We sell desktop 3D scanners from a catalogue to small machine shops, labs and technical colleges, and people keep turning the part by hand between shots. I want a two-axis part positioner, complete with the bay it stands in. It swings the part 90° to either side at 60°/s and turns it endlessly at 120°/s. Parts weigh up to 0.5 kg. The holder should take shafts from 8 mm and plates up to 40 mm thick. Parts 40 to 110 mm tall must sit with their middle within 10 mm of the swing axis, and changing that height mustn't need tools. Use our demo gear as the test part: 13.5 mm journals, 53.5 mm tall, with a 61 mm wheel that starts 8 mm above its lower end.

The part mustn't move more than 0.02 mm during an exposure. Absolute angle matters little, because the software finds the part in the pictures. If power goes, the arm mustn't fall. Customers dust parts with matting spray, so expect powder everywhere. No cables in the bay, please, and leave the front and one side open for hands. The camera head hangs above on its own stand, so everything, moving arm included, has to stay within 350 mm deep, 250 mm wide and 250 mm high. One person carries it, so 7.5 kg at most. It runs from our 24 V, 2.5 A adapter (5.5 × 2.1 mm plug) and talks over USB type B.

We'll build about 300 a year. It's a mid-priced product: spend money where it keeps the part still, not elsewhere. We have a small shop with mills, lathes, saws and printers, and regular suppliers for sheet metal, castings, mouldings, extrusions, gears, springs, circuit boards, plating and paint.

---

## What the swing has to hold

The worst case is the arm held out at 90°. Arm, table drive, stack and holder come to about 1.5 kg, centred some 54 mm below the swing axis: 1.5 × 9.81 × 0.054 = 0.79 N m. A 0.5 kg part 25 mm below the axis adds 0.12, so I design for 0.9 N m.

With the turntable's axis level, a part held 4.2 mm off it asks 0.5 × 9.81 × 0.0042 = 0.02 N m. The vise's open jaw, slide, screw and knob, about 90 g centred 40 mm off, can add 0.09 × 9.81 × 0.04 = 0.04 N m, so the table needs 0.06 N m.

## An L-shaped arm and a thin foot

| Choice | Taken | Alternative, and why it loses |
|---|---|---|
| Arm | L-arm from the rear wall | A cradle held at both ends is stiffer, but its second upright closes the front |
| Table motor | Flat stepper, 12.5 mm thick, inside the foot | A common 40 mm long stepper makes the foot 27 mm deeper. The sweep grows to about 134 mm and the width to about 280 mm |
| Swing drive | Belt, 6:1, with a brake | Direct drive gives 0.42 N m against 0.9. A worm needs no brake, but no belt tension takes up its play, and 0.2° of it moves a point 60 mm out by 0.2 mm |
| Part height | Stacked spacers | A sliding column adds a guide and a clamp to the path that must stand still |

The foot is 60 mm wide and its underside lies 103 mm below the swing axis, so its corner sweeps √(103² + 30²) = 107.3 mm. The axis stands 112.5 mm above the floor and 114 mm from the side wall. That leaves 5.2 and 6.7 mm.

## Swing axis

A 42 mm stepper of 0.42 N m drives a 9 mm belt on 20 and 120 teeth. I rate the axis at 2 N m running and 2.4 N m peak. 60°/s is only 60 rpm at the motor. The motor's spring-applied brake of 0.3 N m holds 0.3 × 6 = 1.8 N m at the arm, twice the load, and closes when power goes.

The shaft runs in two 6004 bearings at 35 mm centres. With 2 kg centred up to 120 mm ahead of the front bearing, the weight puts 2 × 9.81 × 120 / 35 = 67 N on the rear one and 87 N on the front one; the belt's pull comes on top. A wave washer preloads the pair with 75 N, so nothing is shimmed by hand.

There is no encoder. A flag in a slotted switch gives home, and a pin on the pulley meets rubber-sleeved posts at 95°.

## A turntable drive inside 27 mm

The motor lies between the 12.5 mm ledge and a 1.5 mm roof. Its 6 mm belt runs below the ledge on 16 and 80 teeth. The axis is rated at 0.28 N m, over four times the need. One full step is 0.18°.

Two 6805 bearings sit under a lip and are preloaded with 80 N. Their centres are only 7.5 mm apart, which is the price of the thin foot. Nothing on the table needs current, so it turns endlessly without a slip ring.

## Changing height without rocking

With two spacers, one or none, the holder's face lies 21.5, 39 or 56.5 mm below the swing axis. The 17.5 mm step leaves a part's middle at most 8.75 mm off.

Each seam has two pins, one in a round hole and one in a slot, and a sprung latch that catches a stud. The latch needs 0.2 mm of play to close, so it can't also hold the faces tight. Three magnet pairs do that. At about 9 N each they resist 27 × 37.5 mm = 1.0 N m, against 0.5 N m at the lowest seam when tilted. The magnets lie 0.05 mm below their faces, so only machined metal seats.

## Gripping below the demo gear's wheel

The wheel starts 8 mm up, so the fixed posts are 7.5 mm high and the jaw 7 mm. A vee in the jaw centres shafts. The jaw shuts right onto the posts in their nearest row and opens 40.9 mm from the farthest.

The two fixed posts screw into one of three rows of holes, 8, 16 and 24 mm ahead of the turntable's axis. With only the row that 40 mm plates need, the demo gear would stand 14.7 mm off that axis, and turning would carry it as far from the swing axis. In the nearest row it stands 1.3 mm off. Plates change rows at 16 and 32 mm, shafts at 18 and 33 mm, so none stands more than 4.2 mm off. With 8.75 mm in height that makes √(8.75² + 4.2²) = 9.7 mm. A plate's middle must then stand within 2.4 mm of the vee's. The posts have a slot for a screwdriver.
 The M8 × 1.25 screw is left-handed, so the knob closes the vise clockwise. With friction of 0.15, 0.3 N m on the knob gives about 300 / 1.3 = 230 N.

## Materials and processes at 300 a year

This volume doesn't repay casting or moulding tools.

| Pieces | Material | Process, and what it asks of the shape |
|---|---|---|
| Upright, foot, vise body, jaw, latch buttons | Aluminium 6061 | Milled; pocket corners, seen from above, fit three cutters |
| Platter, spacers | Aluminium 6061 | Turned, then one face milled |
| Housing | Aluminium 6061 | Turned, drilled |
| Large pulleys | Aluminium 6061 | Toothed stock, turned and drilled; the swing pulley's keyway is broached |
| Swing shaft, spindle, studs, posts, vise screw, knob | Stainless 303 | Turned; the posts are slotted, the swing shaft's keyway is milled |
| Vise slide | Free-cutting steel | Milled, threaded |
| Thrust bush | Phosphor bronze | Turned |
| Base and chassis plates | Aluminium 6061 | Laser-cut, milled, edges tapped |
| Side wall, drive cover, arm covers, motor plate | Aluminium 5052 | Laser-cut; the drive cover is bent |
| Rear wall, motor bracket, flag, retainer | Steel DC01 | Laser-cut; bracket and flag are bent |
| Shim, index disc, keepers | Stainless 304 | Laser-cut |

The base plate is 9.53 mm thick. In steel it alone would add about 3 kg and break the mass limit.

Motors, brake, belts, small pulleys, bearings, magnets, pins, connectors and screws are bought.

## Leads through the shaft, shields against powder

Motor and sensor leads run up the hollow upright and through the swing shaft's 12 mm bore. A loose loop behind the wall takes the half turn. An eight-pole connector in the hub mates as the arm goes on. The bearings are shielded, the platter's skirt overlaps a boss on the foot, and the upright covers the gap round the shaft.

## Assembly and service

1. Screw the chassis and controller to the base.
2. Build the bearing unit on the bench and bolt it on. Add pulley, locknut, motor and belt, then the walls.
3. Fit bearings, spindle, index board, pulley, motor and belt in the foot. Join the upright, lay the leads and close both covers.
4. Screw on the platter, seat the arm on its pilot and tighten three M4 screws.
5. Plug in the leads and close the drive cover. Stack spacers and vise.

Three screws and the plug in the hub free the whole arm. Slots under both motors set belt tension.

## Check against the brief

| Target | Verdict |
|---|---|
| 0.5 kg part | Met by calculation: 0.9 of 2 N m on the swing, 0.06 of 0.28 N m on the table; grip on tall parts to be tested |
| ±90° at 60°/s; endless at 120°/s | Range met; speeds under load to be tested |
| Shafts from 8 mm, plates to 40 mm | Met: from 5.5 mm, to 40.9 mm |
| Part's middle within 10 mm, no tools | Met by calculation: 9.7 mm at worst, with the posts in the right row. Changing height needs no tools; moving the posts takes a screwdriver |
| 0.02 mm during exposure | Missed by calculation: near hanging, belt play alone allows up to 0.13 mm. The friction pads described below must be added, then tested |
| Arm stays up without power | Met by calculation: 1.8 against 0.9 N m |
| Powder | To be tested: the vise's screw, the posts' empty holes, the latches and the drive cover's vents lie open to it. Where it does harm, seals or filters must be added |
| No cables in the bay; front and one side open | Met: all leads run inside arm and shaft or behind the rear wall, and only the back and the right have walls |
| 350 × 250 × 250 mm | Met by the machine: 317 × 227 × 223 mm, arm swung out. The plugs behind it have only 33 mm left: measure them with their cables' bends, and specify angled ones if they need more |
| 7.5 kg | Met by calculation: about 6.5 kg as drawn, against an early estimate of 5.7 kg |
| Adapter and USB | Sockets met; about 30 W of the adapter's 60 W |
| Mid price | Not costed: parts and work must be priced at 300 a year |

Weak spots, all still open:

- Near hanging, gravity doesn't load the swing belt. It has 0.04 mm of tooth play on each of its two pulleys, which at 38 mm radius could let a point 60 mm out float by 0.08 × 60 / 38 = 0.13 mm. The table's belt has the same play at 25 mm radius, so the rim of the demo gear's wheel, 1.3 + 30.5 = 32 mm off the turntable's axis, could float by 0.08 × 32 / 25 = 0.10 mm. Only belt tension and friction prevent that, so this is the first thing to test. Before release a sprung friction pad on each axis's large pulley must keep the part within a measured 0.02 mm, with a drag that fits the motors' reserve of 2 − 0.9 = 1.1 N m and 0.28 − 0.06 = 0.22 N m. The table's pad still needs a place: between pulley and foot cover only 2.4 − 1.5 = 0.9 mm is free. The model doesn't yet have either pad.
- The pins at each seam have about 0.02 mm of play. On its side, the stack's 10 N outweighs the magnets' friction, so it may shift that far before it settles. Stronger magnets or closer pin holes must stop this, unless measurement shows that it always settles before the exposure.
- A tilted stack bends the short bearing pair in the foot with about 0.7 N m. That puts 0.7 / 0.0075 = 93 N on a bearing, more than the 80 N of preload. The foot needs a stronger wave washer, or a calculation of the tilt that shows the part keeps still.
- The table has no brake. An off-centre part can turn it if power fails at 90°, so the table's friction pad must drag with more than 0.06 N m.
- A lost step goes unnoticed until the next homing. The buyer has to say whether the software can spot it in the pictures and call for homing.
- Swung to the open side, the arm reaches 13 mm beyond the sill. It can catch a hand there or against the floor; a risk assessment must settle the motor current and any guard.

design.py (build123d, millimetres) builds the pieces and their assembly, and ends with product, the parts list, where each made piece names the folder of its shop programs. Its other words: bodies: what moves as one, the first standing still; joins: how the copies of a body hold; joints: a tree, each at 0 in the pose drawn; after: joints that move first; holds_by: the pair that keeps a setting, or hand, or load; stops: copies that meet at the end of a range; couples: gears, screws, belts and cables; springs: their two ends; cables: drawn only; order: each copy with the way it comes from, and how far; show: about six seconds of the product at work; comes_out: pulls right out; yearly: how many are made in a year; spec: the ratings, loads, sizes and flows of such a product; drives: what moves each axis; tools: tool points with their payload. Part 1 of 3:

FILE: design.py
"""Two-axis part positioner of a desktop 3D scanner, in its bay, with two spacers, the vise and a sample gear."""

import math

from build123d import *


# ---------------------------------------------------------------- pose and ranges
SWING = 25  # the arm's angle from hanging
SWING_LIMIT = 90  # to either side
BUFFER_LIMIT = 95  # where the stop pin meets a buffer
TURN = 70  # the vise's tail from the foot's nose

# ---------------------------------------------------------------- threads and fits
PITCH = {2: 0.4, 2.5: 0.45, 3: 0.5, 4: 0.7, 5: 0.8, 8: 1.25}  # ISO metric coarse
CLEARANCE = {2: 2.4, 2.5: 2.9, 3: 3.4, 4: 4.5, 5: 5.5}  # ISO 273 medium
SUNK_HEAD = 2.24  # ISO 10642: the head's diameter over the thread's
LEAD_IN = 0.4
EDGE_BREAK = 0.3
PILOT_PLAY = 0.02  # comes off the spigot
PRESS = 0.03  # the interference of a press fit
BEARING_SLIP = 0.01  # the ring that a wave washer pushes slides on its seat
DOWEL_D, DOWEL_L = 4, 8  # ISO 2338 m6
DOWEL_TIGHT, DOWEL_SLIP, DOWEL_DEPTH = 3.98, 4.03, 6
DOWEL_PROUD = 3
DOWEL_SLOT = 5  # the second dowel of a pair stands in a slot, so that the two pitches needn't agree
CUTTER_S, CUTTER_M, CUTTER_L = 1.7, 3.3, 5  # inside corners that the three end mills leave
THIN, SHEET, THICK = 0.91, 1.52, 1.9  # stock sheet

# ---------------------------------------------------------------- bay
RUBBER_D, RUBBER_H = 16, 5
BASE_T = 9.53
FLOOR = RUBBER_H + BASE_T
BAY_LEFT, BAY_RIGHT, BAY_FRONT = -85, 114, 202
BAY_BACK = -104
WALL_H = 205  # the walls end below the optical head
SIDE_T = 3.04
AXIS_H = 112.5  # the swing axis above the floor
AXIS_Z = FLOOR + AXIS_H
CHASSIS_T = 7.94
CHASSIS_BACK = -THIN - CHASSIS_T
CHASSIS_MID = CHASSIS_BACK + CHASSIS_T / 2
BASE_CORNER = 3
SILL_W, SILL_DROP, FLOOR_EDGE = 9, 1.2, 1  # a lower border runs along the floor's two open sides
WALL_SEAM = 0.6  # the depth of the vee between the side wall and its front strip
RUBBER_FEET = [(x, y) for x in (BAY_BACK + 16, BAY_FRONT - 16) for y in (BAY_LEFT + 16, BAY_RIGHT - 16)]
CHASSIS_SCREWS = [-60, -10, 40, 90]  # along y
CHASSIS_DOWELS = [-35, 65]  # along y
CHASSIS_SCREW_SINK = 4.5
SIDE_SCREWS_LOW = [20, 100, 180]  # along x
SIDE_SCREWS_HIGH = [60, 160]  # above the floor
COVER_SCREWS_LOW = [-70, -25]  # along x
COVER_SCREWS_TOP = [-50, 80]  # along y
# Behind the wall, sizes run from the swing axis as seen from the back, and z from the chassis plate's back.
WALL_STUDS = [(x, y) for x in (11 - BAY_RIGHT, -11 - BAY_LEFT) for y in (12 - AXIS_H, WALL_H - AXIS_H - 12)]
WALL_STUD_HOLE = 6.6
CHASSIS_WINDOWS = [(-92, -8, 48, 78), (8, 63, 48, 78), (-98, -48, -8, 36), (48, 72, -12, 36), (22, 62, -92, -52)]
BRAKE_WINDOW_D = 46
WALL_CLIP = (58, -32)  # the harness passes here
COVER_BEND = 1.6
COVER_SEAM = 0.2
VENT_L, VENT_W, VENT_PITCH, VENT_COUNT = 30, 4, 9, 10
VENTS = [(20, 175), (62, 40)]  # the rows' middles on the cover's back
ROCKER_AT, ROCKER_CUT = (-35, 60), (19.2, 13)  # x and height on the cover's flank, at the bay's open side

# ---------------------------------------------------------------- arm
WALL_GAP = 1
ARM_W, ARM_T, ARM_CHAMFER = 60, 27, 3
UPRIGHT_L = 79  # from the swing axis to the seam at the heel
TABLE_X = 119  # from the wall to the turntable's axis
HEEL_T = ARM_T - ARM_CHAMFER
HEEL_X = WALL_GAP - TABLE_X
MITRE_GAP = 0.2  # the mitre stands clear, so that only seat and dowels place the upright on the foot
MITRE_X = HEEL_X + HEEL_T + MITRE_GAP
HUB_R, HUB_SINK_D, HUB_SINK = 15, 8, 4.8
HUB_ANGLES = [90, 210, 330]
HUB_DOWEL_ANGLE = 30
HUB_PILOT_D, HUB_PILOT_L, HUB_PILOT_DEPTH = 20, 3, 4
HUB_PLUG_D, HUB_PLUG_L, HUB_SOCKET_DEPTH = 14, 8, 14  # the round connector that mates as the arm goes on its pilot
HUB_PRESS = 0.09  # of the two moulded bodies in their seats
HUB_CONTACTS, HUB_CONTACT_R, HUB_CONTACT_GAP, HUB_BOOT = 8, 4, 0.5, 4
HUB_LUG_W, HUB_LUG_H, HUB_LUG_PLAY = 3.2, 2.3, 0.1  # clocks the plug in the shaft
COVER_RIM, COVER_PLAY, COVER_THREAD = 1.3, 0.15, 5.5
CHANNEL_W, CHANNEL_DEPTH = 11, 20  # the harness's way down the upright
UPRIGHT_POCKET = (-25.5, 25.5, -69, -26)
UPRIGHT_POCKET_DEPTH = 23
CLIP_BOSS_D, CLIP_BOSS_DEPTH, CLIP_Y, CLIP_THREAD = 9, 15, -48, 7
UPRIGHT_COVER_TOP = -16
UPRIGHT_COVER_SCREWS = [(-23, -21), (23, -21), (-12, -74), (12, -74)]
HEEL_SCREWS = [(depth, y) for depth in (8, 19) for y in (-20, 20)]  # from the arm's back
HEEL_DOWELS = [(ARM_T / 2, -12), (ARM_T / 2, 12)]
HEEL_WINDOW = (HEEL_X + 4, HEEL_X + 19, -CHANNEL_W / 2, CHANNEL_W / 2)
HEEL_POCKET = (HEEL_X + 3, -84, -24.5, 24.5)
HEEL_FLANGE = 5
FOOT_WALL, FOOT_ROOF = 2.5, 1.5
LEDGE_Z = 12.5  # motor plate and retainer are screwed on here
MOTOR_POCKET = (-89, -24, -21.5, 21.5)
FOOT_COVER_SCREWS = [(x, y) for x in (-91.5, -28) for y in (-25, 25)]
COVER_BOSS_R = 3.2
BOSS_D, BOSS_H, BOSS_BORE = 42, 1.5, 34  # rises into the platter
INDEX_SEAT = (-45, -20.8, -12, 12)
INDEX_SEAT_Z = 14.6
INDEX_PAD = (-42, -20, -8.5, 8.5)

# ---------------------------------------------------------------- belts: the 2GT (GT2) tooth form, 0.75 deep
BELT_PITCH, BELT_LAND, BELT_BACK = 2, 0.254, 0.376
TOOTH_TIP_R, TOOTH_FLANK_R, TOOTH_ROOT_R = 0.555, 1, 0.15
TOOTH_OFFSET = 0.4  # a flank's centre lies on the land, so far beyond the tooth's middle
GROOVE_PLAY = 0.02  # all round the tooth
SWING_TEETH, SWING_BELT_TEETH, SWING_BELT_W = (20, 120), 150, 9
TABLE_TEETH, TABLE_BELT_TEETH, TABLE_BELT_W = (16, 80), 120, 6

# ---------------------------------------------------------------- swing drive
B6004 = (20, 42, 12)  # ISO 15: bore, outside, width
B6004_RINGS = (27, 36)
HOUSING_SEAT_D = B6004[1] - 0.02  # N7, so that the front ring stays tight in aluminium
HOUSING_SLIP_D = B6004[1] + BEARING_SLIP  # H7 for the rear ring
FRONT_BEARING_Z, BEARING_SPAN = 2, 35
REAR_BEARING_Z = FRONT_BEARING_Z + BEARING_SPAN
SWING_WAVE, WAVE_H = (35, 41.6, 0.5), 2  # wave washer: bore, outside, thickness, and its fitted height; 4 free, it preloads the pair with 75 N
REAR_SEAT_Z = REAR_BEARING_Z - WAVE_H
HOUSING_L = REAR_BEARING_Z + B6004[2]
HOUSING_D, HOUSING_SHOULDER_D = 52, 37
HOUSING_FLANGE_D, HOUSING_FLANGE_T = 75, 9
HOUSING_PILOT_D, HOUSING_PILOT_L = 50, 4
HOUSING_SCREW_R = 32
ARM_FACE_Z = CHASSIS_BACK - WALL_GAP
SHAFT_NOSE_Z = ARM_FACE_Z - HUB_PILOT_L
SHAFT_FLANGE_D, SHAFT_FLANGE_T = 40, 9
WALL_HOLE_D = SHAFT_FLANGE_D + 2
SHAFT_SHOULDER_D, SHAFT_BORE = 25, 12  # the bore passes a four-pole plug
PULLEY_HUB_D, PULLEY_HUB_L, PULLEY_W = 26, 5, 11
PULLEY_Z = HOUSING_L + PULLEY_HUB_L
LOCKNUT_Z = PULLEY_Z + PULLEY_W
LOCKNUT_D, LOCKNUT_H, LOCKNUT_PITCH = 32, 9.6, 1  # GUK 20 x 1, with a nylon insert
SHAFT_END_Z = LOCKNUT_Z + 11
RELIEF_Z, RELIEF_W, RELIEF_D = LOCKNUT_Z - 1.5, 2, 18.4
PULLEY_HOLE_D, PULLEY_HOLE_R = 12, 23
KEY_B, KEY_L, KEY_SHAFT, KEY_HUB = 4, 10, 2.5, 1.8  # DIN 6885 A 4 x 4, a low key for the hollow shaft
KEY_Z = HOUSING_L + 7
STOP_PIN_D, STOP_PIN_L, STOP_PIN_R = 6, 40, 31  # ISO 8734, hardened
STOP_PIN_Z, STOP_PIN_HOLE = LOCKNUT_Z - STOP_PIN_L, STOP_PIN_D - PRESS
BUFFER_D, BUFFER_H, BUFFER_Z = 14, 9, 30
BUFFER_CORE_D, BUFFER_CORE_L = 10, 10  # a spacer under an M5 screw bears the blow
BUFFER_SEAT_R, BUFFER_SEAT_D = HOUSING_D / 2 - 0.6, 11
BUFFER_TURN = BUFFER_LIMIT + math.degrees(math.asin((BUFFER_D + STOP_PIN_D) / 2 / STOP_PIN_R))
BUFFER_ANGLES = [90 - BUFFER_TURN, 90 + BUFFER_TURN]
FLAG_R, FLAG_W, FLAG_ROOT, FLAG_TAB, FLAG_BEND = 43, 7, 23.5, 9, 1
FLAG_SCREWS, FLAG_THREAD = [(0, -27), (0, -33)], 5
SWITCH_Z, SWITCH_T = 40, 3
SWITCH_SCREWS = [(-7.5, -FLAG_R - 11), (7.5, -FLAG_R - 11)]
SWING_MOTOR_ANGLE = 225
NEMA17_S, NEMA17_L, NEMA17_HOLES, NEMA17_SHAFT, NEMA17_FLAT = 42.3, 40, 31, 24, 15
MOTOR_PILOT_D, MOTOR_SHAFT_D = 22, 5
BRAKE_D, BRAKE_L, BRAKE_PLATE, BRAKE_POST_R = 39, 14, 1.5, 16.5  # on the motor's back; springs close it
BRAKE_DISC_D, BRAKE_DISC_T, BRAKE_GAP, BRAKE_LEAD_Z = 27, 2, 0.05, -4.5
BRACKET_H, BRACKET_W, BRACKET_INSIDE, BRACKET_SPAN, BRACKET_BEND = 49, 46, 47, 84, 2
BRACKET_SCREW, BRACKET_SLOT = 35, 9
PINION_HUB_L, PINION_FLANGE_T = 7, 1
SWING_BELT_Z = PULLEY_Z + PULLEY_W / 2
SWING_PINION_Z = SWING_BELT_Z + (SWING_BELT_W + 1) / 2 + PINION_FLANGE_T + PINION_HUB_L  # hub outward, on the shaft's flat
SET_SCREWS, SET_SCREW_L = [(0, MOTOR_SHAFT_D / 2 - 0.5), (90, MOTOR_SHAFT_D / 2)], 5  # angle, and the radius that the tip bears on

# ---------------------------------------------------------------- turntable drive, z from the foot's underside
B6805 = (25, 37, 7)  # ISO 15: bore, outside, width
B6805_RINGS = (28.8, 33.2)
SHIM_T = 0.46  # parts the outer rings, so that the inner ones never touch
RINGS_PROUD = 0.3  # of the ledge, so that the retainer clamps even two rings of the least width
RETAINER_TOP_Z = LEDGE_Z - RINGS_PROUD
TABLE_WAVE = (25.3, 31, 0.45)  # wave washer under the lower inner ring; 3.2 free, it preloads the pair with 80 N
BEARING_TOP_Z = RETAINER_TOP_Z + 2 * B6805[2] + SHIM_T
TOP_BEARING_Z = BEARING_TOP_Z - B6805[2]
SPINDLE_FLANGE_D, SPINDLE_PILOT_D, SPINDLE_PILOT_L, SPINDLE_SPIGOT = 28.5, 6, 3, 2
SPINDLE_SCREW_R, SPINDLE_THREAD = 9, 8
TRIPLE = [90, 210, 330]
RETAINER_D, RETAINER_SCREW_R, RETAINER_EAR_R = 41.4, 22, 4.2
TABLE_PULLEY_Z, TABLE_PULLEY_W, TABLE_PULLEY_BORE = 2.4, 7, 8
TABLE_HUB_D, WAVE_SEAT_Z = 32, RETAINER_TOP_Z - WAVE_H
TABLE_BELT_Z = TABLE_PULLEY_Z + TABLE_PULLEY_W / 2
INDEX_DISC_D, INDEX_R, INDEX_NOTCH = 53.5, 24.3, 4  # the disc is matt black; its notch bares the bright pulley
NEMA14_S, NEMA14_L, NEMA14_HOLES, NEMA14_SHAFT = 35, 12.5, 26, 10.3
MOTOR_PLATE_L, MOTOR_PLATE_W, MOTOR_PLATE_T, MOTOR_PLATE_EARS = 38, 54.5, 3.04, 24
PLATE_SCREW_X, PLATE_SCREW_Y, PLATE_SLOT = 6, 24.3, 6
INDEX_BOARD_L, INDEX_BOARD_W, INDEX_BOARD_X = 20, 17, -31.3
INDEX_SCREWS = [(-7, -5.5), (0, -5.5)]  # from the board's middle
INDEX_SOCKET_AT = (-3, 5)

# ---------------------------------------------------------------- stack: z from the seam that a piece tops or stands on
STACK_D, STACK_CHAMFER = 75, 0.4
PLATTER_GAP = 0.5
PLATTER_T, SPACER_BASE_T, SPACER_RING_T = 8.5, 9.5, 8
SPACER_T = SPACER_BASE_T + SPACER_RING_T
SPACERS = 2
PLATTER_Z = ARM_T + PLATTER_GAP + PLATTER_T
SKIRT_D, SKIRT_H = 44, 1.5  # the platter's recess and the spacer's spigot
SPINDLE_TOP_Z = ARM_T + PLATTER_GAP + SKIRT_H
FACE_R, MAGNET_R = 29, 32  # dowels and spacer screws; magnets
MAGNET_ANGLES, FACE_DOWEL_ANGLES = [60, 180, 300], [120, 240]
MAGNET_D, MAGNET_H, MAGNET_PLAY = 6, 3, 0.1  # all north up; about 9 N a pair
MAGNET_SINK = 0.05  # below the seating face: while its epoxy cures, each magnet clings to a shim on a steel plate that lies on this face
MAGNET_BED = 0.2  # epoxy under the magnet, which takes up the scatter of its height and of the pocket
MAGNET_POCKET = MAGNET_SINK + MAGNET_H + MAGNET_BED
FACE_DOWEL_PROUD, FACE_DOWEL_LAND, FACE_DOWEL_TIP_D, FACE_DOWEL_DEPTH = 7.5, 2, 2.8, 8  # their noses guide before stud and latch land
BUTTON_W, BUTTON_PLAY, BUTTON_TRAVEL = 13.5, 0.1, 2
SLOT_W, SLOT_DEPTH = BUTTON_W + 2 * BUTTON_PLAY, 5
BUTTON_TOP = -0.15
CAP_W, CAP_H, CAP_R, CAP_T = 15.5, 7.5, 44.5, 1.5
NOSE_Y, NOSE_H, NOSE_CORNER, NOSE_BLEND = -34.3, 2.85, 1, 2.3
NOTCH_Y, NOTCH_H, NOTCH_CORNER = -30.6, 3, 0.76
RIM_GAP_Y = -33  # the spacer ring is open under the button from here out
BUTTON_END = -10
SLOT_END = BUTTON_END + BUTTON_TRAVEL
STUD_Y, STUD_SHANK_D, STUD_SHANK_L, STUD_NECK_D, STUD_HEAD_D = -27, 3, 5, 3.6, 6.4
STUD_NECK_L, STUD_LAND, STUD_HOLE_L = 2.4, 0.3, 6.5
STUD_RAMP = 20  # the cone's angle to its axis: it cams the button aside even when dry
STUD_L = STUD_NECK_L + STUD_LAND + (STUD_HEAD_D - STUD_NECK_D) / 2 / math.tan(math.radians(STUD_RAMP))
STUD_ROOM_D, STUD_ROOM = 5.5, 2  # for its tip, in the slot's floor
KEYHOLE_D, KEYHOLE_LIP, KEYHOLE_RELIEF_D = 8, 2.2, 9.5
KEEPER_Y, KEEPER_W, KEEPER_L, KEEPER_SCREW = -17.5, 7, 28, 10.5
KEEPER_SEAT, KEEPER_THREAD = SHEET + 0.1, 5.5
SPRING_D, SPRING_WIRE, SPRING_FREE, SPRING_HOLE_D, SPRING_HOLE_L = 3, 0.4, 11.5, 3.2, 3  # 3.8 N at rest, 6.4 N pressed
SPRING_SEAT_Y, SPRING_POCKET_W, SPRING_Z = -4.5, 6.6, -2.55
SPRING_FITTED = SPRING_SEAT_Y - BUTTON_END + SPRING_HOLE_L

# ---------------------------------------------------------------- vise: x along the tail
VISE_T, VISE_CHAMFER = 10.5, 1
TAIL_L, TAIL_W, TAIL_DROP, TAIL_CORNER = 53.5, 44, 1, 2
TAIL_CLEAR = 0.6  # between the tail's step and the spacer
SLOT_REAR = 49.5
SLOT_FRONT, MID_SLOT_FRONT = -2, 3.5  # the work stands ahead of the middle slot
MID_SLOT_W, BAR_W, SIDE_SLOT_W = 13, 4, 8
SLOTS_W = MID_SLOT_W + 2 * BAR_W + 2 * SIDE_SLOT_W
SIDE_SLOT_Y = (SLOTS_W - SIDE_SLOT_W) / 2
BAR_Z = 2.7  # the slide's bridge passes under the bars
VISE_TRAVEL = 15  # from the sample to wide open
SLIDE_FRONT, SLIDE_REAR, SLIDE_PLAY, SLIDE_LIFT, SLIDE_CORNER = 10, 31, 0.05, 0.15, 1.9
NUT_FRONT, NUT_W = 15.5, 12.6
SCREW_D, SCREW_Z = 8, 5
SCREW_PLAY = 0.04
SCREW_CREST = (SCREW_D - SCREW_PLAY) / 2
BUSH_BORE, BUSH_D, BUSH_FLANGE_D, BUSH_FLANGE_T, BUSH_PROUD = 5, 7, 9, 1, 0.2  # in the tail's wall
SHOULDER_X = SLOT_REAR - BUSH_FLANGE_T  # here the screw's shoulder bears on the bush with the clamping force
THREAD_FRONT, THREAD_TURNS, THREAD_DEPTH, THREAD_ROOT = 15.5, 26, 0.7, 0.25
NUT_L, NUT_MINOR_D, NUT_MAJOR_D, NUT_ROOT, NUT_CLEAR_D = 9, 6.8, 8.1, 0.2, 8.2  # the thread in the slide
NUT_START, NUT_TURNS = THREAD_FRONT + 3.5 * PITCH[SCREW_D], 11  # a turn of its groove, half a pitch from one of the screw
KNOB_D, KNOB_L, KNOB_BOSS_D, KNOB_BOSS_L, KNOB_CHAMFER = 16, 8.5, 10, 3, 1
KNOB_END_PLAY = 0.2  # between knob and bush
KNOB_X = TAIL_L + BUSH_PROUD + KNOB_END_PLAY
KNOB_BORE_D, KNOB_BORE_L = 4, 7  # the knob is pressed home against the end of the journal
KNOB_FLUTES, KNOB_FLUTE_DEPTH = 40, 0.4
POST_D, POST_H, POST_STUD, POST_RELIEF_D, POST_RELIEF_W = 8, 7.5, 6, 3, 1.5
POST_FLUTES, POST_FLUTE_DEPTH = 32, 0.25
POST_SLOT_W, POST_SLOT_DEPTH = 1.2, 1.5  # for a screwdriver
SLIDE_POSTS = [(26, -SIDE_SLOT_Y), (26, SIDE_SLOT_Y)]
JAW_FRONT, JAW_REAR, JAW_W, JAW_T, JAW_VEE, JAW_CORNER = 6, 21.9, 36, 7, 120, 2
JAW_TAIL_W = 20  # the tail rides on the bars as far back as the slide reaches
JAW_RELIEF = 0.5  # of its lower half, so that the jaw bites at the middle of the posts
JAW_SCREWS = [(15, -SIDE_SLOT_Y), (15, SIDE_SLOT_Y)]
JAW_SINK_D, JAW_SINK = 6, 3.3

# ---------------------------------------------------------------- sample gear: z from the vise's face
SAMPLE_X = 1.3
JOURNAL_D, SAMPLE_H, CENTRE_HOLE_D = 13.5, 53.5, 5.2
WHEEL_Z, WHEEL_W = 8, 10
WHEEL_MODULE, WHEEL_TEETH, WHEEL_HELIX, WHEEL_SHIFT = 1.25, 44, 15, 0.8
WHEEL_RIM_R, WHEEL_HUB_R, WHEEL_DISH, WHEEL_BORE = 24.3, 13, 5, 16
SAMPLE_MODULE, SAMPLE_TEETH, SAMPLE_SHIFT, SAMPLE_PHASE = 1.5, 13, 0.5, -3
TEETH_TOP, COLLAR_TOP, COLLAR_D, UNDERCUT_W, UNDERCUT_D = 39.8, 43, 17, 1.5, 12.3
PRESSURE_ANGLE = 20
FIXED_POST_Y = 5.5
FIXED_POST_X = SAMPLE_X - math.sqrt(((JOURNAL_D + POST_D) / 2) ** 2 - FIXED_POST_Y**2)
FIXED_POSTS = [(FIXED_POST_X, -FIXED_POST_Y), (FIXED_POST_X, FIXED_POST_Y)]
POST_ROW = 8  # the posts move forward by one or two rows for thicker parts, which keeps these near the turntable's axis
POST_ROW_HOLES = [(FIXED_POST_X - k * POST_ROW, y) for k in (1, 2) for y in (-FIXED_POST_Y, FIXED_POST_Y)]
VISE_SHUT = JAW_FRONT - FIXED_POST_X - POST_D / 2  # from the sample on, until the jaw meets the posts
SPARE_HOLES = [(FIXED_POST_X, -17), (FIXED_POST_X, 17)]  # M4, for the user's own jaws

# ---------------------------------------------------------------- controller, from the board's middle
BOARD_L, BOARD_W, BOARD_T, STANDOFF_H = 60, 100, 1.6, 8
BOARD_AT = (BAY_BACK + 0.5 + BOARD_L / 2, -15)
BOARD_SCREWS = [(x, y) for x in (4.5 - BOARD_L / 2, BOARD_L / 2 - 4.5) for y in (4.5 - BOARD_W / 2, BOARD_W / 2 - 4.5)]
MOTOR_SOCKETS = [(24, -15), (24, 33)]  # turntable, swing
SENSOR_SOCKETS = [(24, -31), (24, 15)]  # index, home
SWITCH_SOCKET, BRAKE_SOCKET = (-8, -43), (17, 45.5)
JACK_Y, JACK_H, JACK_HOLE = -30, 6.5, 10
USB_Y, USB_H, USB_HOLE = 26, 5.5, (14, 13)
PLUG_PITCH, SOCKET_H, PLUG_H = 2, 6, 8  # JST PH
CLIP_D, CLIP_W, CLIP_BAND, CLIP_SCREW, CLIP_END = 5, 10, 1.2, 10.5, 15.5  # P-clip; it squeezes the two cables
MOTOR_CABLE_D, SENSOR_CABLE_D, SWITCH_WIRE_D, CABLE_BEND = 3, 2.4, 1.6, 9.5
MOTOR_LEAD_Y, SENSOR_LEAD_Y = -1.3, 1.6  # the two lie side by side in arm and shaft

UP = (Align.CENTER, Align.CENTER, Align.MIN)
DOWN = (Align.CENTER, Align.CENTER, Align.MAX)
CUT = Mode.SUBTRACT


# ================================================================ sketches and features
def polar(radius, angles):
    return [(radius * math.cos(math.radians(a)), radius * math.sin(math.radians(a))) for a in angles]


def square(side):
    return [(x, y) for x in (-side / 2, side / 2) for y in (-side / 2, side / 2)]


def above(points, z=0):
    """Places on a face that looks up."""
    return [Pos(x, y, z) for x, y in points]


def below(points, z=0):
    """Places on a face that looks down."""
    return [Location((x, y, z), (180, 0, 0)) for x, y in points]


def facing(origin, direction):
    """A place on a face that looks along direction."""
    return Location(Plane(origin, z_dir=direction))


def outline(*corners):
    """A closed outline through corners (x, y). A third size is a chamfer there, or, if negative, a radius."""
    with BuildSketch(mode=Mode.PRIVATE) as sketch:
        with BuildLine():
            Polyline(*[corner[:2] for corner in corners], close=True)
        make_face()
        for x, y, size in (corner for corner in corners if len(corner) == 3):
            vertex = sketch.vertices().sort_by_distance((x, y, 0))[0]
            if size > 0:
                chamfer(vertex, size)
            else:
                fillet(vertex, -size)
    return sketch.sketch


def window(x0, x1, y0, y1, radius=0):
    """A rectangle between these edges, with round corners."""
    with BuildSketch(mode=Mode.PRIVATE) as sketch:
        with Locations(((x0 + x1) / 2, (y0 + y1) / 2)):
            Rectangle(x1 - x0, y1 - y0)
        if radius:
            fillet(sketch.vertices(), radius)
    return sketch.sketch


def pad(sketch, z0, z1, mode=Mode.ADD):
    """Extrudes the sketch from z0 to z1."""
    extrude(Pos(0, 0, z0) * sketch, z1 - z0, dir=(0, 0, 1), mode=mode)


def turned(section):
    """Revolves a half section, drawn as radius and height, about z."""
    revolve(Plane.XZ * section, Axis.Z)


def drilled(d, depth):
    Cylinder(d / 2, depth, align=DOWN, mode=CUT)


def bored(d, depth, lead_in=EDGE_BREAK):
    """A fitting hole with a chamfered mouth."""
    drilled(d, depth)
    Cone(d / 2, d / 2 + lead_in, lead_in, align=DOWN, mode=CUT)


def dowel_slot(lead_in=0):
    with BuildSketch(mode=Mode.PRIVATE) as slot:
        SlotOverall(DOWEL_SLOT + 2 * lead_in, DOWEL_SLIP + 2 * lead_in, rotation=90)
    return slot.sketch


def slotted(place, depth):
    """A dowel's slot along the place's y, with a chamfered mouth."""
    extrude(place * dowel_slot(), -depth, mode=CUT)
    loft([place * dowel_slot(EDGE_BREAK), place * Pos(0, 0, -EDGE_BREAK) * dowel_slot()], mode=CUT)


def dowel_seats(places, depth):
    """For two dowels that lie along y: a round hole and a slot, with chamfered mouths."""
    with Locations(places[0]):
        bored(DOWEL_SLIP, depth)
    slotted(places[1], depth)


def tapped(d, depth):
    """A blind thread, drilled three pitches deeper."""
    drilled(d, depth)
    drilled(d - PITCH[d], depth + 3 * PITCH[d])


def countersunk(d, depth):
    """A hole for an ISO 10642 screw."""
    drilled(CLEARANCE[d], depth)
    Cone(CLEARANCE[d] / 2, SUNK_HEAD * d / 2, (SUNK_HEAD * d - CLEARANCE[d]) / 2, align=DOWN, mode=CUT)


def hexagon_socket(across_flats, top, depth):
    with BuildSketch(mode=Mode.PRIVATE) as socket:
        RegularPolygon(across_flats / 2, 6, major_radius=False)
    pad(socket.sketch, top - depth, top, CUT)


def flutes(d, count, depth):
    """The section of a straight knurl's grooves."""
    with BuildSketch(mode=Mode.PRIVATE) as grooves:
        with PolarLocations(d / 2, count):
            Polygon((-depth, 0), (0.05, -depth - 0.05), (0.05, depth + 0.05), align=None)
    return grooves.sketch


def pitch_radius(teeth):
    return teeth * BELT_PITCH / (2 * math.pi)


def centre_distance(teeth, belt_teeth):
    """Between two pulleys that a belt of so many teeth fits."""
    small, large = map(pitch_radius, teeth)
    distance = belt_teeth * BELT_PITCH / 4
    for _ in range(40):
        slope = math.asin((large - small) / distance)
        distance = (belt_teeth * BELT_PITCH - math.pi * (large + small) - 2 * slope * (large - small)) / (2 * math.cos(slope))
    return distance


def tooth_points(play):
    """A 2GT tooth from land to land as (along, depth): the ends and middles of its five arcs."""
    flank, tip, span = TOOTH_FLANK_R + play, TOOTH_TIP_R + play, TOOTH_FLANK_R - TOOTH_TIP_R
    low, high = math.degrees(math.asin(TOOTH_ROOT_R / (flank + TOOTH_ROOT_R))), math.degrees(math.acos(TOOTH_OFFSET / span))
    foot = (flank + TOOTH_ROOT_R) * math.cos(math.radians(low)) - TOOTH_OFFSET
    root = [(foot + x, TOOTH_ROOT_R + y) for x, y in polar(TOOTH_ROOT_R, [270, 225 + low / 2])]
    side = root + [(x - TOOTH_OFFSET, y) for x, y in polar(flank, [low, (low + high) / 2, high])]
    return [(-along, depth) for along, depth in side] + [(0, span * math.sin(math.radians(high)) + tip)] + side[::-1]


def toothed(count, place, play=0):
    """The figure that so many belt teeth close round; place(s, out) is the point s along the pitch line and so far outside it."""
    tooth, edges = tooth_points(play), []
    land = [(BELT_PITCH / 2, 0), (BELT_PITCH + tooth[0][0], 0)]
    for k in range(count):
        points = [Vector(place(k * BELT_PITCH + along, -BELT_LAND - depth)) for along, depth in tooth + land]
        for start, middle, end in zip(points[::2], points[1::2], points[2::2]):
            straight = (middle - start).cross(end - start).length < 1e-5
            edges.append(Edge.make_line(start, end) if straight else Edge.make_three_point_arc(start, middle, end))
    return Face(Wire(edges))


def pulley_teeth(teeth):
    """A pulley's section across its axis, with a groove on +x."""
    radius = pitch_radius(teeth)
    return toothed(teeth, lambda s, out: polar(radius + out, [math.degrees(s / radius)])[0], GROOVE_PLAY)


def tip_radius(module, teeth, shift, helix=0):
    return module * (teeth / 2 / math.cos(math.radians(helix)) + 1 + shift)


def involute_teeth(module, teeth, shift, helix=0):
    """A gear's section across its axis, with a tooth on +x."""
    normal = math.radians(PRESSURE_ANGLE)
    pressure = math.atan(math.tan(normal) / math.cos(math.radians(helix)))
    tip = tip_radius(module, teeth, shift, helix)
    root, base = tip - 2.25 * module, (tip - module * (1 + shift)) * math.cos(pressure)
    involute = lambda a: math.tan(a) - a
    half = lambda r: math.degrees((math.pi / 2 + 2 * shift * math.tan(normal)) / teeth + involute(pressure) - involute(math.acos(min(base / r, 1))))
    radii, step = (root, (root + tip) / 2, tip), 360 / teeth
    with BuildSketch(mode=Mode.PRIVATE) as gear:
        with BuildLine():
            for k in range(teeth):
                rising = [polar(r, [k * step - half(r)])[0] for r in radii]
                falling = [polar(r, [k * step + half(r)])[0] for r in radii[::-1]]
                ThreePointArc(*rising)
                ThreePointArc(rising[-1], *polar(tip, [k * step]), falling[0])
                ThreePointArc(*falling)
                ThreePointArc(falling[-1], *polar(root, [(k + 0.5) * step, (k + 1) * step - half(root)]))
        make_face()
    return gear.sketch


SWING_CENTRES = centre_distance(SWING_TEETH, SWING_BELT_TEETH)
TABLE_CENTRES = centre_distance(TABLE_TEETH, TABLE_BELT_TEETH)
BRACKET_PLACE = Rot(0, 0, SWING_MOTOR_ANGLE) * Pos(SWING_CENTRES, 0)
SWING_MOTOR_AT = polar(SWING_CENTRES, [SWING_MOTOR_ANGLE])[0]
BRACKET_SCREWS = [tuple((BRACKET_PLACE * Pos(0, y)).position)[:2] for y in (-BRACKET_SCREW, BRACKET_SCREW)]
HOUSING_SCREWS = polar(HOUSING_SCREW_R, [45, 135, 225, 315])
WALL_CLIP_SCREW = (WALL_CLIP[0] + CLIP_SCREW, WALL_CLIP[1])
BOARD_STANDOFFS = [(BOARD_AT[0] + x, BOARD_AT[1] + y) for x, y in BOARD_SCREWS]
PLATE_SLOTS = [(x, y) for x in (-PLATE_SCREW_X, PLATE_SCREW_X) for y in (-PLATE_SCREW_Y, PLATE_SCREW_Y)]
PLATE_SCREWS = [(x - TABLE_CENTRES, y) for x, y in PLATE_SLOTS]
RETAINER_SCREWS = polar(RETAINER_SCREW_R, [0, 120, 240])
SPINDLE_SCREWS = polar(SPINDLE_SCREW_R, TRIPLE)
FOOT_INDEX_SCREWS = [(INDEX_BOARD_X + x, y) for x, y in INDEX_SCREWS]
FOOT_HEEL_SCREWS = [(HEEL_X + depth, y) for depth, y in HEEL_SCREWS]
FOOT_DOWELS = [(HEEL_X + depth, y) for depth, y in HEEL_DOWELS]
MAGNETS, FACE_DOWELS, SPACER_SCREWS = polar(MAGNET_R, MAGNET_ANGLES), polar(FACE_R, FACE_DOWEL_ANGLES), polar(FACE_R, TRIPLE)
KEEPER_SCREWS = [(-KEEPER_SCREW, KEEPER_Y), (KEEPER_SCREW, KEEPER_Y)]


# ================================================================ bay
def floor_outline():
    return outline((BAY_BACK, BAY_LEFT, BASE_CORNER), (BAY_FRONT, BAY_LEFT, -BASE_CORNER), (BAY_FRONT, BAY_RIGHT), (BAY_BACK, BAY_RIGHT, BASE_CORNER))


def base_outline():
    """The floor with its sill, which begins where the drive cover ends."""
    front, left = BAY_FRONT + SILL_W, BAY_LEFT - SILL_W
    return outline((BAY_BACK, BAY_LEFT, BASE_CORNER), (COVER_SEAM, BAY_LEFT), (COVER_SEAM, left, -FLOOR_EDGE), (front, left, -BASE_CORNER - SILL_W), (front, BAY_RIGHT), (BAY_BACK, BAY_RIGHT, BASE_CORNER))


# Tapped holes in the edges of the two plates: place, the way out, thread, depth.
BASE_EDGE_HOLES = [((x, BAY_RIGHT, -BASE_T / 2), (0, 1, 0), 4, 11) for x in SIDE_SCREWS_LOW] + [
    ((x, y, -BASE_T / 2), (0, side, 0), 3, 8) for y, side in ((BAY_LEFT, -1), (BAY_RIGHT, 1)) for x in COVER_SCREWS_LOW]
CHASSIS_THREADS = [(HOUSING_SCREWS, 5), ([*BRACKET_SCREWS, WALL_CLIP_SCREW], 4), (SWITCH_SCREWS, 3)]
CHASSIS_EDGE_HOLES = (
    [((-y, -AXIS_H, -CHASSIS_T / 2), (0, -1, 0), 4, 13) for y in CHASSIS_SCREWS]
    + [((-BAY_RIGHT, h - AXIS_H, -CHASSIS_T / 2), (-1, 0, 0), 4, 11) for h in SIDE_SCREWS_HIGH]
    + [((-y, WALL_H - AXIS_H, -CHASSIS_T / 2), (0, 1, 0), 3, 8) for y in COVER_SCREWS_TOP])


def make_base_plate():
    with BuildPart() as base:
        pad(floor_outline(), -BASE_T, 0)
        fillet(base.edges().group_by(Axis.Z)[-1].filter_by(GeomType.CIRCLE), FLOOR_EDGE)  # runs on along both open sides
        pad(base_outline(), -BASE_T, -SILL_DROP)
        chamfer(base.edges().group_by(Axis.Z)[0], EDGE_BREAK)
        sill_rim = base.edges().filter_by_position(Axis.Z, -SILL_DROP - 0.01, -SILL_DROP + 0.01).filter_by(lambda edge: edge.center().Y < BAY_LEFT - 1 or edge.center().X > BAY_FRONT + SILL_W - 1)
        chamfer(sill_rim, EDGE_BREAK)
        with Locations(*below([(CHASSIS_MID, y) for y in CHASSIS_SCREWS], -BASE_T)):
            drilled(CLEARANCE[4], BASE_T)
            drilled(HUB_SINK_D, CHASSIS_SCREW_SINK)
        dowel_seats(above([(CHASSIS_MID, y) for y in CHASSIS_DOWELS]), BASE_T)
        with Locations(*above(BOARD_STANDOFFS)):
            drilled(3, BASE_T)
        for at, out, d, depth in BASE_EDGE_HOLES:
            with Locations(facing(at, out)):
                tapped(d, depth)
    return base.part


def wall_outline():
    return window(-BAY_RIGHT, -BAY_LEFT, -AXIS_H, WALL_H - AXIS_H)


def make_chassis_plate():
    with BuildPart() as chassis:
        pad(wall_outline(), -CHASSIS_T, 0)
        for edges in CHASSIS_WINDOWS:
            pad(window(*edges, CUTTER_L), -CHASSIS_T, 0, CUT)
        bored(HOUSING_PILOT_D, CHASSIS_T, LEAD_IN)
        for points, d in (([SWING_MOTOR_AT], BRAKE_WINDOW_D), (WALL_STUDS, WALL_STUD_HOLE), *CHASSIS_THREADS):
            with Locations(*points):
                drilled(d, CHASSIS_T)
        for at, out, d, depth in CHASSIS_EDGE_HOLES:
            with Locations(facing(at, out)):
                tapped(d, depth)
        with Locations(*[facing((-y, -AXIS_H, -CHASSIS_T / 2), (0, -1, 0)) for y in CHASSIS_DOWELS]):
            bored(DOWEL_TIGHT, DOWEL_DEPTH)
    return chassis.part


def make_rear_wall():
    with BuildPart() as wall:
        pad(wall_outline(), 0, THIN)
        Hole(WALL_HOLE_D / 2)
    return wall.part


SIDE_WALL_SCREWS = [(x, -BASE_T / 2) for x in SIDE_SCREWS_LOW] + [(CHASSIS_MID, h) for h in SIDE_SCREWS_HIGH]


def side_wall_outline():
    back, front, low, top = CHASSIS_BACK - 2, BAY_FRONT + SILL_W, -BASE_T - 2, WALL_H + SHEET
    return outline((back, low), (front, low, -2), (front, top, -BASE_CORNER), (back, top))


def make_side_wall():
    seam = outline((BAY_FRONT - WALL_SEAM, SIDE_T), (BAY_FRONT, SIDE_T - WALL_SEAM), (BAY_FRONT + WALL_SEAM, SIDE_T))
    with BuildPart() as wall:  # the front strip is in one piece with it
        pad(side_wall_outline(), 0, SIDE_T)
        chamfer(wall.edges().filter_by(Plane.XY), EDGE_BREAK)
        extrude(Plane.XZ * seam, WALL_H + SHEET, both=True, mode=CUT)
        with Locations(*SIDE_WALL_SCREWS):
            Hole(CLEARANCE[4] / 2)
    return wall.part


COVER_RIGHT_END = CHASSIS_BACK - 2 - COVER_SEAM
ROCKER_PLACE = Location(Plane((ROCKER_AT[0], BAY_LEFT - SHEET, ROCKER_AT[1]), x_dir=(1, 0, 0), z_dir=(0, -1, 0)))


def cover_openings():
    """Vents and the holes for the sockets, across and up from the floor."""
    board_top = STANDOFF_H + BOARD_T
    with BuildSketch(mode=Mode.PRIVATE) as openings:
        with Locations(*VENTS):
            with GridLocations(VENT_PITCH, 0, VENT_COUNT, 1):
                SlotOverall(VENT_L, VENT_W, rotation=90)
        with Locations((BOARD_AT[1] + JACK_Y, board_top + JACK_H)):
            Circle(JACK_HOLE / 2)
        with Locations((BOARD_AT[1] + USB_Y, board_top + USB_H)):
            RectangleRounded(*USB_HOLE, 1)
    return openings.sketch


def make_drive_cover():
    back, left, right, top = BAY_BACK - SHEET, BAY_LEFT - SHEET, BAY_RIGHT + SHEET, WALL_H + SHEET
    flat, inner, outer = BAY_BACK + COVER_BEND, -COVER_BEND, -COVER_BEND - SHEET
    with BuildPart() as cover:
        plan = outline((0, left), (0, BAY_LEFT), (BAY_BACK, BAY_LEFT, inner), (BAY_BACK, BAY_RIGHT, inner), (COVER_RIGHT_END, BAY_RIGHT), (COVER_RIGHT_END, right), (back, right, outer), (back, left, outer))
        pad(plan, -BASE_T, WALL_H - COVER_BEND)
        for end, y0, y1 in ((0, left, BAY_LEFT), (COVER_RIGHT_END, BAY_RIGHT, right)):  # the sides rise to close the seams
            pad(window(flat + 1, end, y0, y1), WALL_H - COVER_BEND, WALL_H - COVER_SEAM)
        roof = outline((BAY_BACK, WALL_H - 5), (BAY_BACK, WALL_H, inner), (0, WALL_H), (0, top), (back, top, outer), (back, WALL_H - 5))
        extrude(Plane.XZ.offset(-BAY_LEFT - COVER_BEND) * roof, BAY_RIGHT - BAY_LEFT - 2 * COVER_BEND, dir=(0, 1, 0))
        pad(window(flat + 1, 0, BAY_LEFT + COVER_SEAM, BAY_RIGHT - COVER_SEAM), WALL_H, top)
        extrude(Plane.YZ.offset(back) * cover_openings(), SHEET, dir=(1, 0, 0), mode=CUT)
        with Locations(ROCKER_PLACE):
            Box(*ROCKER_CUT, SHEET, align=DOWN, mode=CUT)
        with Locations(*cover_screw_places()):
            drilled(CLEARANCE[3], SHEET)
    return cover.part


def cover_screw_places():
    sides = [facing((x, y + side * SHEET, -BASE_T / 2), (0, side, 0)) for y, side in ((BAY_LEFT, -1), (BAY_RIGHT, 1)) for x in COVER_SCREWS_LOW]
    return sides + above([(CHASSIS_MID, y) for y in COVER_SCREWS_TOP], WALL_H + SHEET)


# ================================================================ swing drive
def swing_housing_section():
    seat, slip, shoulder, pilot = HOUSING_SEAT_D / 2, HOUSING_SLIP_D / 2, HOUSING_SHOULDER_D / 2, (HOUSING_PILOT_D - PILOT_PLAY) / 2
    flange, barrel, front = HOUSING_FLANGE_D / 2, HOUSING_D / 2, FRONT_BEARING_Z + B6004[2]
    return outline((seat, -HOUSING_PILOT_L, LEAD_IN), (pilot, -HOUSING_PILOT_L, LEAD_IN), (pilot, 0), (flange, 0, LEAD_IN), (flange, HOUSING_FLANGE_T, LEAD_IN), (barrel, HOUSING_FLANGE_T, -1),
                   (barrel, HOUSING_L, LEAD_IN), (slip, HOUSING_L, LEAD_IN), (slip, REAR_SEAT_Z), (shoulder, REAR_SEAT_Z), (shoulder, front), (seat, front))


def buffer_places():
    return [Rot(0, 0, a) * facing((BUFFER_SEAT_R, 0, BUFFER_Z), (1, 0, 0)) for a in BUFFER_ANGLES]


def make_swing_housing():
    with BuildPart() as housing:
        turned(swing_housing_section())
        with Locations(*above(HOUSING_SCREWS, HOUSING_FLANGE_T)):
            drilled(CLEARANCE[5], HOUSING_FLANGE_T)
        with Locations(*buffer_places()):
            Cylinder(BUFFER_SEAT_D / 2, 2, align=UP, mode=CUT)  # spot face
            drilled(5, BUFFER_SEAT_R - HOUSING_SHOULDER_D / 2 + 0.5)
    return housing.part


def swing_shaft_section():
    bore, journal, flange = SHAFT_BORE / 2, B6004[0] / 2, SHAFT_FLANGE_D / 2
    nose, flange_back, pilot = SHAFT_NOSE_Z, ARM_FACE_Z + SHAFT_FLANGE_T, (HUB_PILOT_D - PILOT_PLAY) / 2
    seat, ledge = HUB_PLUG_D / 2, nose + HUB_PLUG_L
    return outline((bore, ledge, LEAD_IN), (seat, ledge), (seat, nose, LEAD_IN), (pilot, nose, LEAD_IN), (pilot, ARM_FACE_Z), (flange, ARM_FACE_Z, LEAD_IN), (flange, flange_back, LEAD_IN), (SHAFT_SHOULDER_D / 2, flange_back),
                   (SHAFT_SHOULDER_D / 2, FRONT_BEARING_Z), (journal, FRONT_BEARING_Z), (journal, RELIEF_Z), (RELIEF_D / 2, RELIEF_Z), (RELIEF_D / 2, RELIEF_Z + RELIEF_W),
                   (journal, RELIEF_Z + RELIEF_W), (journal, SHAFT_END_Z, 0.8), (bore, SHAFT_END_Z, 1))


def key_outline():
    with BuildSketch(mode=Mode.PRIVATE) as key:
        SlotOverall(KEY_L, KEY_B)
    return key.sketch


KEY_PLACE = Location(Plane((B6004[0] / 2 - KEY_SHAFT, 0, KEY_Z), x_dir=(0, 0, 1), z_dir=(1, 0, 0)))
SHAFT_DOWEL = polar(HUB_R, [180 - HUB_DOWEL_ANGLE])
LUG_SLOT = (-HUB_LUG_W / 2 - HUB_LUG_PLAY, HUB_LUG_W / 2 + HUB_LUG_PLAY, 0, HUB_R)


def make_swing_shaft():
    with BuildPart() as shaft:
        turned(swing_shaft_section())
        with Locations(*below(polar(HUB_R, HUB_ANGLES), ARM_FACE_Z)):
            drilled(4, SHAFT_FLANGE_T)
        with Locations(*below(SHAFT_DOWEL, ARM_FACE_Z)):
            bored(DOWEL_TIGHT, SHAFT_FLANGE_T)
        extrude(KEY_PLACE * key_outline(), KEY_B, dir=(1, 0, 0), mode=CUT)
        pad(window(*LUG_SLOT), SHAFT_NOSE_Z, SHAFT_NOSE_Z + HUB_LUG_H + HUB_LUG_PLAY, CUT)
    return shaft.part


def bearing_spacer_section():
    bore, length = B6004[0] / 2 + 0.05, BEARING_SPAN - B6004[2]
    return outline((bore, 0, EDGE_BREAK), (SHAFT_SHOULDER_D / 2, 0, EDGE_BREAK), (SHAFT_SHOULDER_D / 2, length, EDGE_BREAK), (bore, length, EDGE_BREAK))


def make_bearing_spacer():
    with BuildPart() as spacer:
        turned(bearing_spacer_section())
    return spacer.part


def swing_pulley_section():
    bore, hub, rim = (B6004[0] + PILOT_PLAY) / 2, PULLEY_HUB_D / 2, pitch_radius(SWING_TEETH[1])
    return outline((bore, -PULLEY_HUB_L, EDGE_BREAK), (hub, -PULLEY_HUB_L), (hub, 0, -1), (rim, 0), (rim, PULLEY_W), (bore, PULLEY_W, EDGE_BREAK))


PULLEY_HOLES = polar(PULLEY_HOLE_R, [45, 135, 225, 315])


def make_swing_pulley():
    with BuildPart() as pulley:
        turned(swing_pulley_section())
        pad(pulley_teeth(SWING_TEETH[1]), -PULLEY_HUB_L, PULLEY_W, Mode.INTERSECT)
        pad(window(0, B6004[0] / 2 + KEY_HUB, -KEY_B / 2, KEY_B / 2), -PULLEY_HUB_L, PULLEY_W, CUT)
        with Locations(*below(PULLEY_HOLES)):
            drilled(PULLEY_HOLE_D, PULLEY_W)
        with Locations(*below([(0, STOP_PIN_R)])):
            bored(STOP_PIN_HOLE, PULLEY_W)
        with Locations(*below(FLAG_SCREWS)):
            tapped(2, FLAG_THREAD)
    return pulley.part


def make_home_flag():
    tab = FLAG_R + THIN / 2
    with BuildPart() as flag:
        edge = outline((-FLAG_ROOT, 0), (-tab, 0, -FLAG_BEND - THIN), (-tab, -FLAG_TAB), (THIN - tab, -FLAG_TAB), (THIN - tab, -THIN, -FLAG_BEND), (-FLAG_ROOT, -THIN))
        extrude(Plane.YZ * edge, FLAG_W / 2, both=True)
        with Locations(*FLAG_SCREWS):
            drilled(CLEARANCE[2], THIN)
    return flag.part


def motor_face_holes(hole_pitch):
    """The pilot bore and four screw holes of a NEMA flange."""
    with BuildSketch(mode=Mode.PRIVATE) as holes:
        Circle(MOTOR_PILOT_D / 2 + 0.1)
        with Locations(*square(hole_pitch)):
            Circle(CLEARANCE[3] / 2)
    return holes.sketch

def make_motor_bracket():
    leg, end, inner, outer = BRACKET_INSIDE / 2, BRACKET_SPAN / 2, -BRACKET_BEND, -BRACKET_BEND - THICK
    half = [(leg, BRACKET_H, inner), (leg, 0, outer), (end, 0), (end, THICK), (leg + THICK, THICK, inner), (leg + THICK, BRACKET_H + THICK, outer)]
    with BuildPart() as bracket:
        extrude(Plane.YZ * outline(*half, *[(-y, *rest) for y, *rest in half[::-1]]), BRACKET_W / 2, both=True)
        pad(motor_face_holes(NEMA17_HOLES), BRACKET_H, BRACKET_H + THICK, CUT)
        with BuildSketch():
            with Locations((0, -BRACKET_SCREW), (0, BRACKET_SCREW)):
                SlotOverall(BRACKET_SLOT, CLEARANCE[4])  # sets the belt's tension
        extrude(amount=THICK, mode=CUT)
    return bracket.part


# ================================================================ arm
def upright_outline():
    with BuildSketch(mode=Mode.PRIVATE) as sketch:
        Circle(ARM_W / 2)
        Rectangle(ARM_W, UPRIGHT_L, align=(Align.CENTER, Align.MAX))
    return sketch.sketch


def upright_rebate(play=0):
    """The recess for the upright's cover: it clears the shaft's flange and runs out at the seam."""
    side = ARM_W / 2 - COVER_RIM - play
    with BuildSketch(mode=Mode.PRIVATE) as sketch:
        add(window(-side, side, -UPRIGHT_L + (play or -10), UPRIGHT_COVER_TOP - play))
        Circle(WALL_HOLE_D / 2 + play, mode=CUT)
        fillet(sketch.vertices().group_by(Axis.Y)[-1], CUTTER_M - play)
    return sketch.sketch


def upright_channel():
    return window(-CHANNEL_W / 2, CHANNEL_W / 2, -UPRIGHT_L - 12, CHANNEL_W / 2, CUTTER_L)


def make_upright():
    with BuildPart() as upright:
        pad(upright_outline(), 0, ARM_T)
        chamfer(upright.edges().group_by(Axis.Z)[-1], ARM_CHAMFER)
        chamfer(upright.edges().filter_by(Axis.Z).group_by(Axis.Y)[0], EDGE_BREAK)  # marks the seam
        with Locations(*above(polar(HUB_R, HUB_ANGLES), ARM_T)):
            drilled(CLEARANCE[4], ARM_T)
            bored(HUB_SINK_D, HUB_SINK)
        with Locations(*below([(0, 0)])):
            bored(HUB_PILOT_D, HUB_PILOT_DEPTH, LEAD_IN)
        with Locations(*below([(0, 0)], HUB_PILOT_DEPTH)):  # the hub socket's seat
            bored(HUB_PLUG_D, HUB_SOCKET_DEPTH - HUB_PILOT_DEPTH, LEAD_IN)
        slotted(Rot(0, 0, HUB_DOWEL_ANGLE - 90) * below([(0, HUB_R)])[0], DOWEL_DEPTH)  # radial: the pilot centres the arm and the dowel only clocks it
        pad(upright_rebate(), 0, SHEET, CUT)
        pad(upright_channel(), 0, CHANNEL_DEPTH, CUT)
        pad(window(*UPRIGHT_POCKET, CUTTER_L), 0, UPRIGHT_POCKET_DEPTH, CUT)
        with Locations((CLIP_SCREW, CLIP_Y, CLIP_BOSS_DEPTH)):
            Cylinder(CLIP_BOSS_D / 2, UPRIGHT_POCKET_DEPTH - CLIP_BOSS_DEPTH, align=UP)
        with Locations(*below([(CLIP_SCREW, CLIP_Y)], CLIP_BOSS_DEPTH)):
            tapped(4, CLIP_THREAD)
        with Locations(*below(UPRIGHT_COVER_SCREWS, SHEET)):
            tapped(2, COVER_THREAD)
        with Locations(*[facing((y, -UPRIGHT_L, depth), (0, -1, 0)) for depth, y in HEEL_SCREWS]):
            drilled(4, UPRIGHT_L + UPRIGHT_POCKET[2] + 1)
        with Locations(*[facing((y, -UPRIGHT_L, depth), (0, -1, 0)) for depth, y in HEEL_DOWELS]):
            bored(DOWEL_TIGHT, DOWEL_DEPTH)
    return upright.part


def make_upright_cover():
    with BuildPart() as cover:
        pad(upright_rebate(COVER_PLAY), 0, SHEET)
        with Locations(*below(UPRIGHT_COVER_SCREWS)):
            countersunk(2, SHEET)
    return cover.part


def foot_outline(inset=0, corner=0, heel=HEEL_X):
    with BuildSketch(mode=Mode.PRIVATE) as sketch:
        Circle(ARM_W / 2 - inset)
        add(window(heel + inset, 0, inset - ARM_W / 2, ARM_W / 2 - inset))
        if corner:
            fillet(sketch.vertices().group_by(Axis.X)[0], corner)
    return sketch.sketch


def belt_room():
    """The hollow under the ledges, less the bosses for the cover's screws."""
    with BuildSketch(mode=Mode.PRIVATE) as room:
        add(foot_outline(FOOT_WALL, CUTTER_L))
        with Locations(*FOOT_COVER_SCREWS):
            Circle(COVER_BOSS_R, mode=CUT)
        corners = [v for v in room.vertices() if abs(abs(v.Y) - ARM_W / 2 + FOOT_WALL) < 0.01 and any(abs(v.X - x) < COVER_BOSS_R for x, _ in FOOT_COVER_SCREWS)]
        fillet(corners, CUTTER_L)
    return room.sketch


def heel_pocket():
    x0, x1, y0, y1 = HEEL_POCKET
    step, side = FOOT_COVER_SCREWS[0][0] - COVER_BOSS_R, MOTOR_POCKET[3]
    with BuildSketch(mode=Mode.PRIVATE) as pocket:
        add(window(x0, step, y0, y1, CUTTER_L))
        add(window(x0, x1 + CUTTER_L, -side, side, CUTTER_L))
    return pocket.sketch


def motor_pocket():
    """Room for the motor, with a bay on each side of the index board's pad."""
    x0, x1, _, y1 = MOTOR_POCKET
    pad_x, _, _, pad_y = INDEX_PAD
    half = [(x0, y1, -CUTTER_L), (x1, y1, -CUTTER_L), (x1, pad_y, -CUTTER_L), (pad_x, pad_y, -2)]
    return outline(*half, *[(x, -y, r) for x, y, r in half[::-1]])


# Tapped holes in the foot: places, the face that they start from, thread, depth.
FOOT_THREADS = [(FOOT_COVER_SCREWS, SHEET, 2, COVER_THREAD), (FOOT_INDEX_SCREWS, INDEX_SEAT_Z, 2, 5), (RETAINER_SCREWS, LEDGE_Z, 2.5, 7), (PLATE_SCREWS, LEDGE_Z, 3, 7.5)]


def make_foot():
    with BuildPart() as foot:
        pad(foot_outline(heel=MITRE_X), 0, ARM_T)
        chamfer(foot.edges().group_by(Axis.Z)[-1], ARM_CHAMFER)
        pad(window(HEEL_X, MITRE_X, -ARM_W / 2, ARM_W / 2), 0, HEEL_T)
        with Locations((0, 0, ARM_T)):
            Cylinder(BOSS_D / 2, BOSS_H, align=UP)
        pad(foot_outline(COVER_RIM, CUTTER_L), 0, SHEET, CUT)
        pad(belt_room(), 0, LEDGE_Z, CUT)
        pad(heel_pocket(), 0, HEEL_T - HEEL_FLANGE, CUT)
        pad(motor_pocket(), 0, ARM_T - FOOT_ROOF, CUT)
        pad(window(*INDEX_SEAT, CUTTER_L), 0, INDEX_SEAT_Z, CUT)
        pad(window(*HEEL_WINDOW, CUTTER_L), 0, HEEL_T, CUT)
        with Locations(*below([(0, 0)], LEDGE_Z)):  # two 6805 bearings
            bored(B6805[1], BEARING_TOP_Z - LEDGE_Z, LEAD_IN)
            drilled(BOSS_BORE, ARM_T)
        for points, z, d, depth in FOOT_THREADS:
            with Locations(*below(points, z)):
                tapped(d, depth)
        with Locations(*above(FOOT_HEEL_SCREWS, HEEL_T)):
            drilled(CLEARANCE[4], HEEL_FLANGE)
        dowel_seats(above(FOOT_DOWELS, HEEL_T), HEEL_FLANGE)
    return foot.part


def make_foot_cover():
    with BuildPart() as cover:
        pad(foot_outline(COVER_RIM + COVER_PLAY, CUTTER_L), 0, SHEET)
        with Locations(*below(FOOT_COVER_SCREWS)):
            countersunk(2, SHEET)
    return cover.part


# ================================================================ turntable drive
SPINDLE_L = SPINDLE_TOP_Z - WAVE_SEAT_Z + SPINDLE_SPIGOT


def spindle_section():
    pilot, journal, flange, shoulder = (SPINDLE_PILOT_D - PILOT_PLAY) / 2, (B6805[0] - BEARING_SLIP) / 2, SPINDLE_FLANGE_D / 2, BEARING_TOP_Z - SPINDLE_TOP_Z
    return outline((0, -SPINDLE_L), (journal, -SPINDLE_L, LEAD_IN), (journal, shoulder), (flange, shoulder), (flange, 0, EDGE_BREAK), (pilot, 0), (pilot, SPINDLE_PILOT_L, LEAD_IN), (0, SPINDLE_PILOT_L))


def make_spindle():
    with BuildPart() as spindle:
        turned(spindle_section())
        with Locations(*SPINDLE_SCREWS):
            drilled(3 - PITCH[3], SPINDLE_L)
        with Locations(*above(SPINDLE_SCREWS), *below(SPINDLE_SCREWS, -SPINDLE_L)):
            drilled(3, SPINDLE_THREAD)
    return spindle.part


def make_bearing_shim():
    with BuildPart() as shim:
        Cylinder(B6805[1] / 2 - 0.1, SHIM_T, align=UP)
        Hole(B6805_RINGS[1] / 2)
    return shim.part
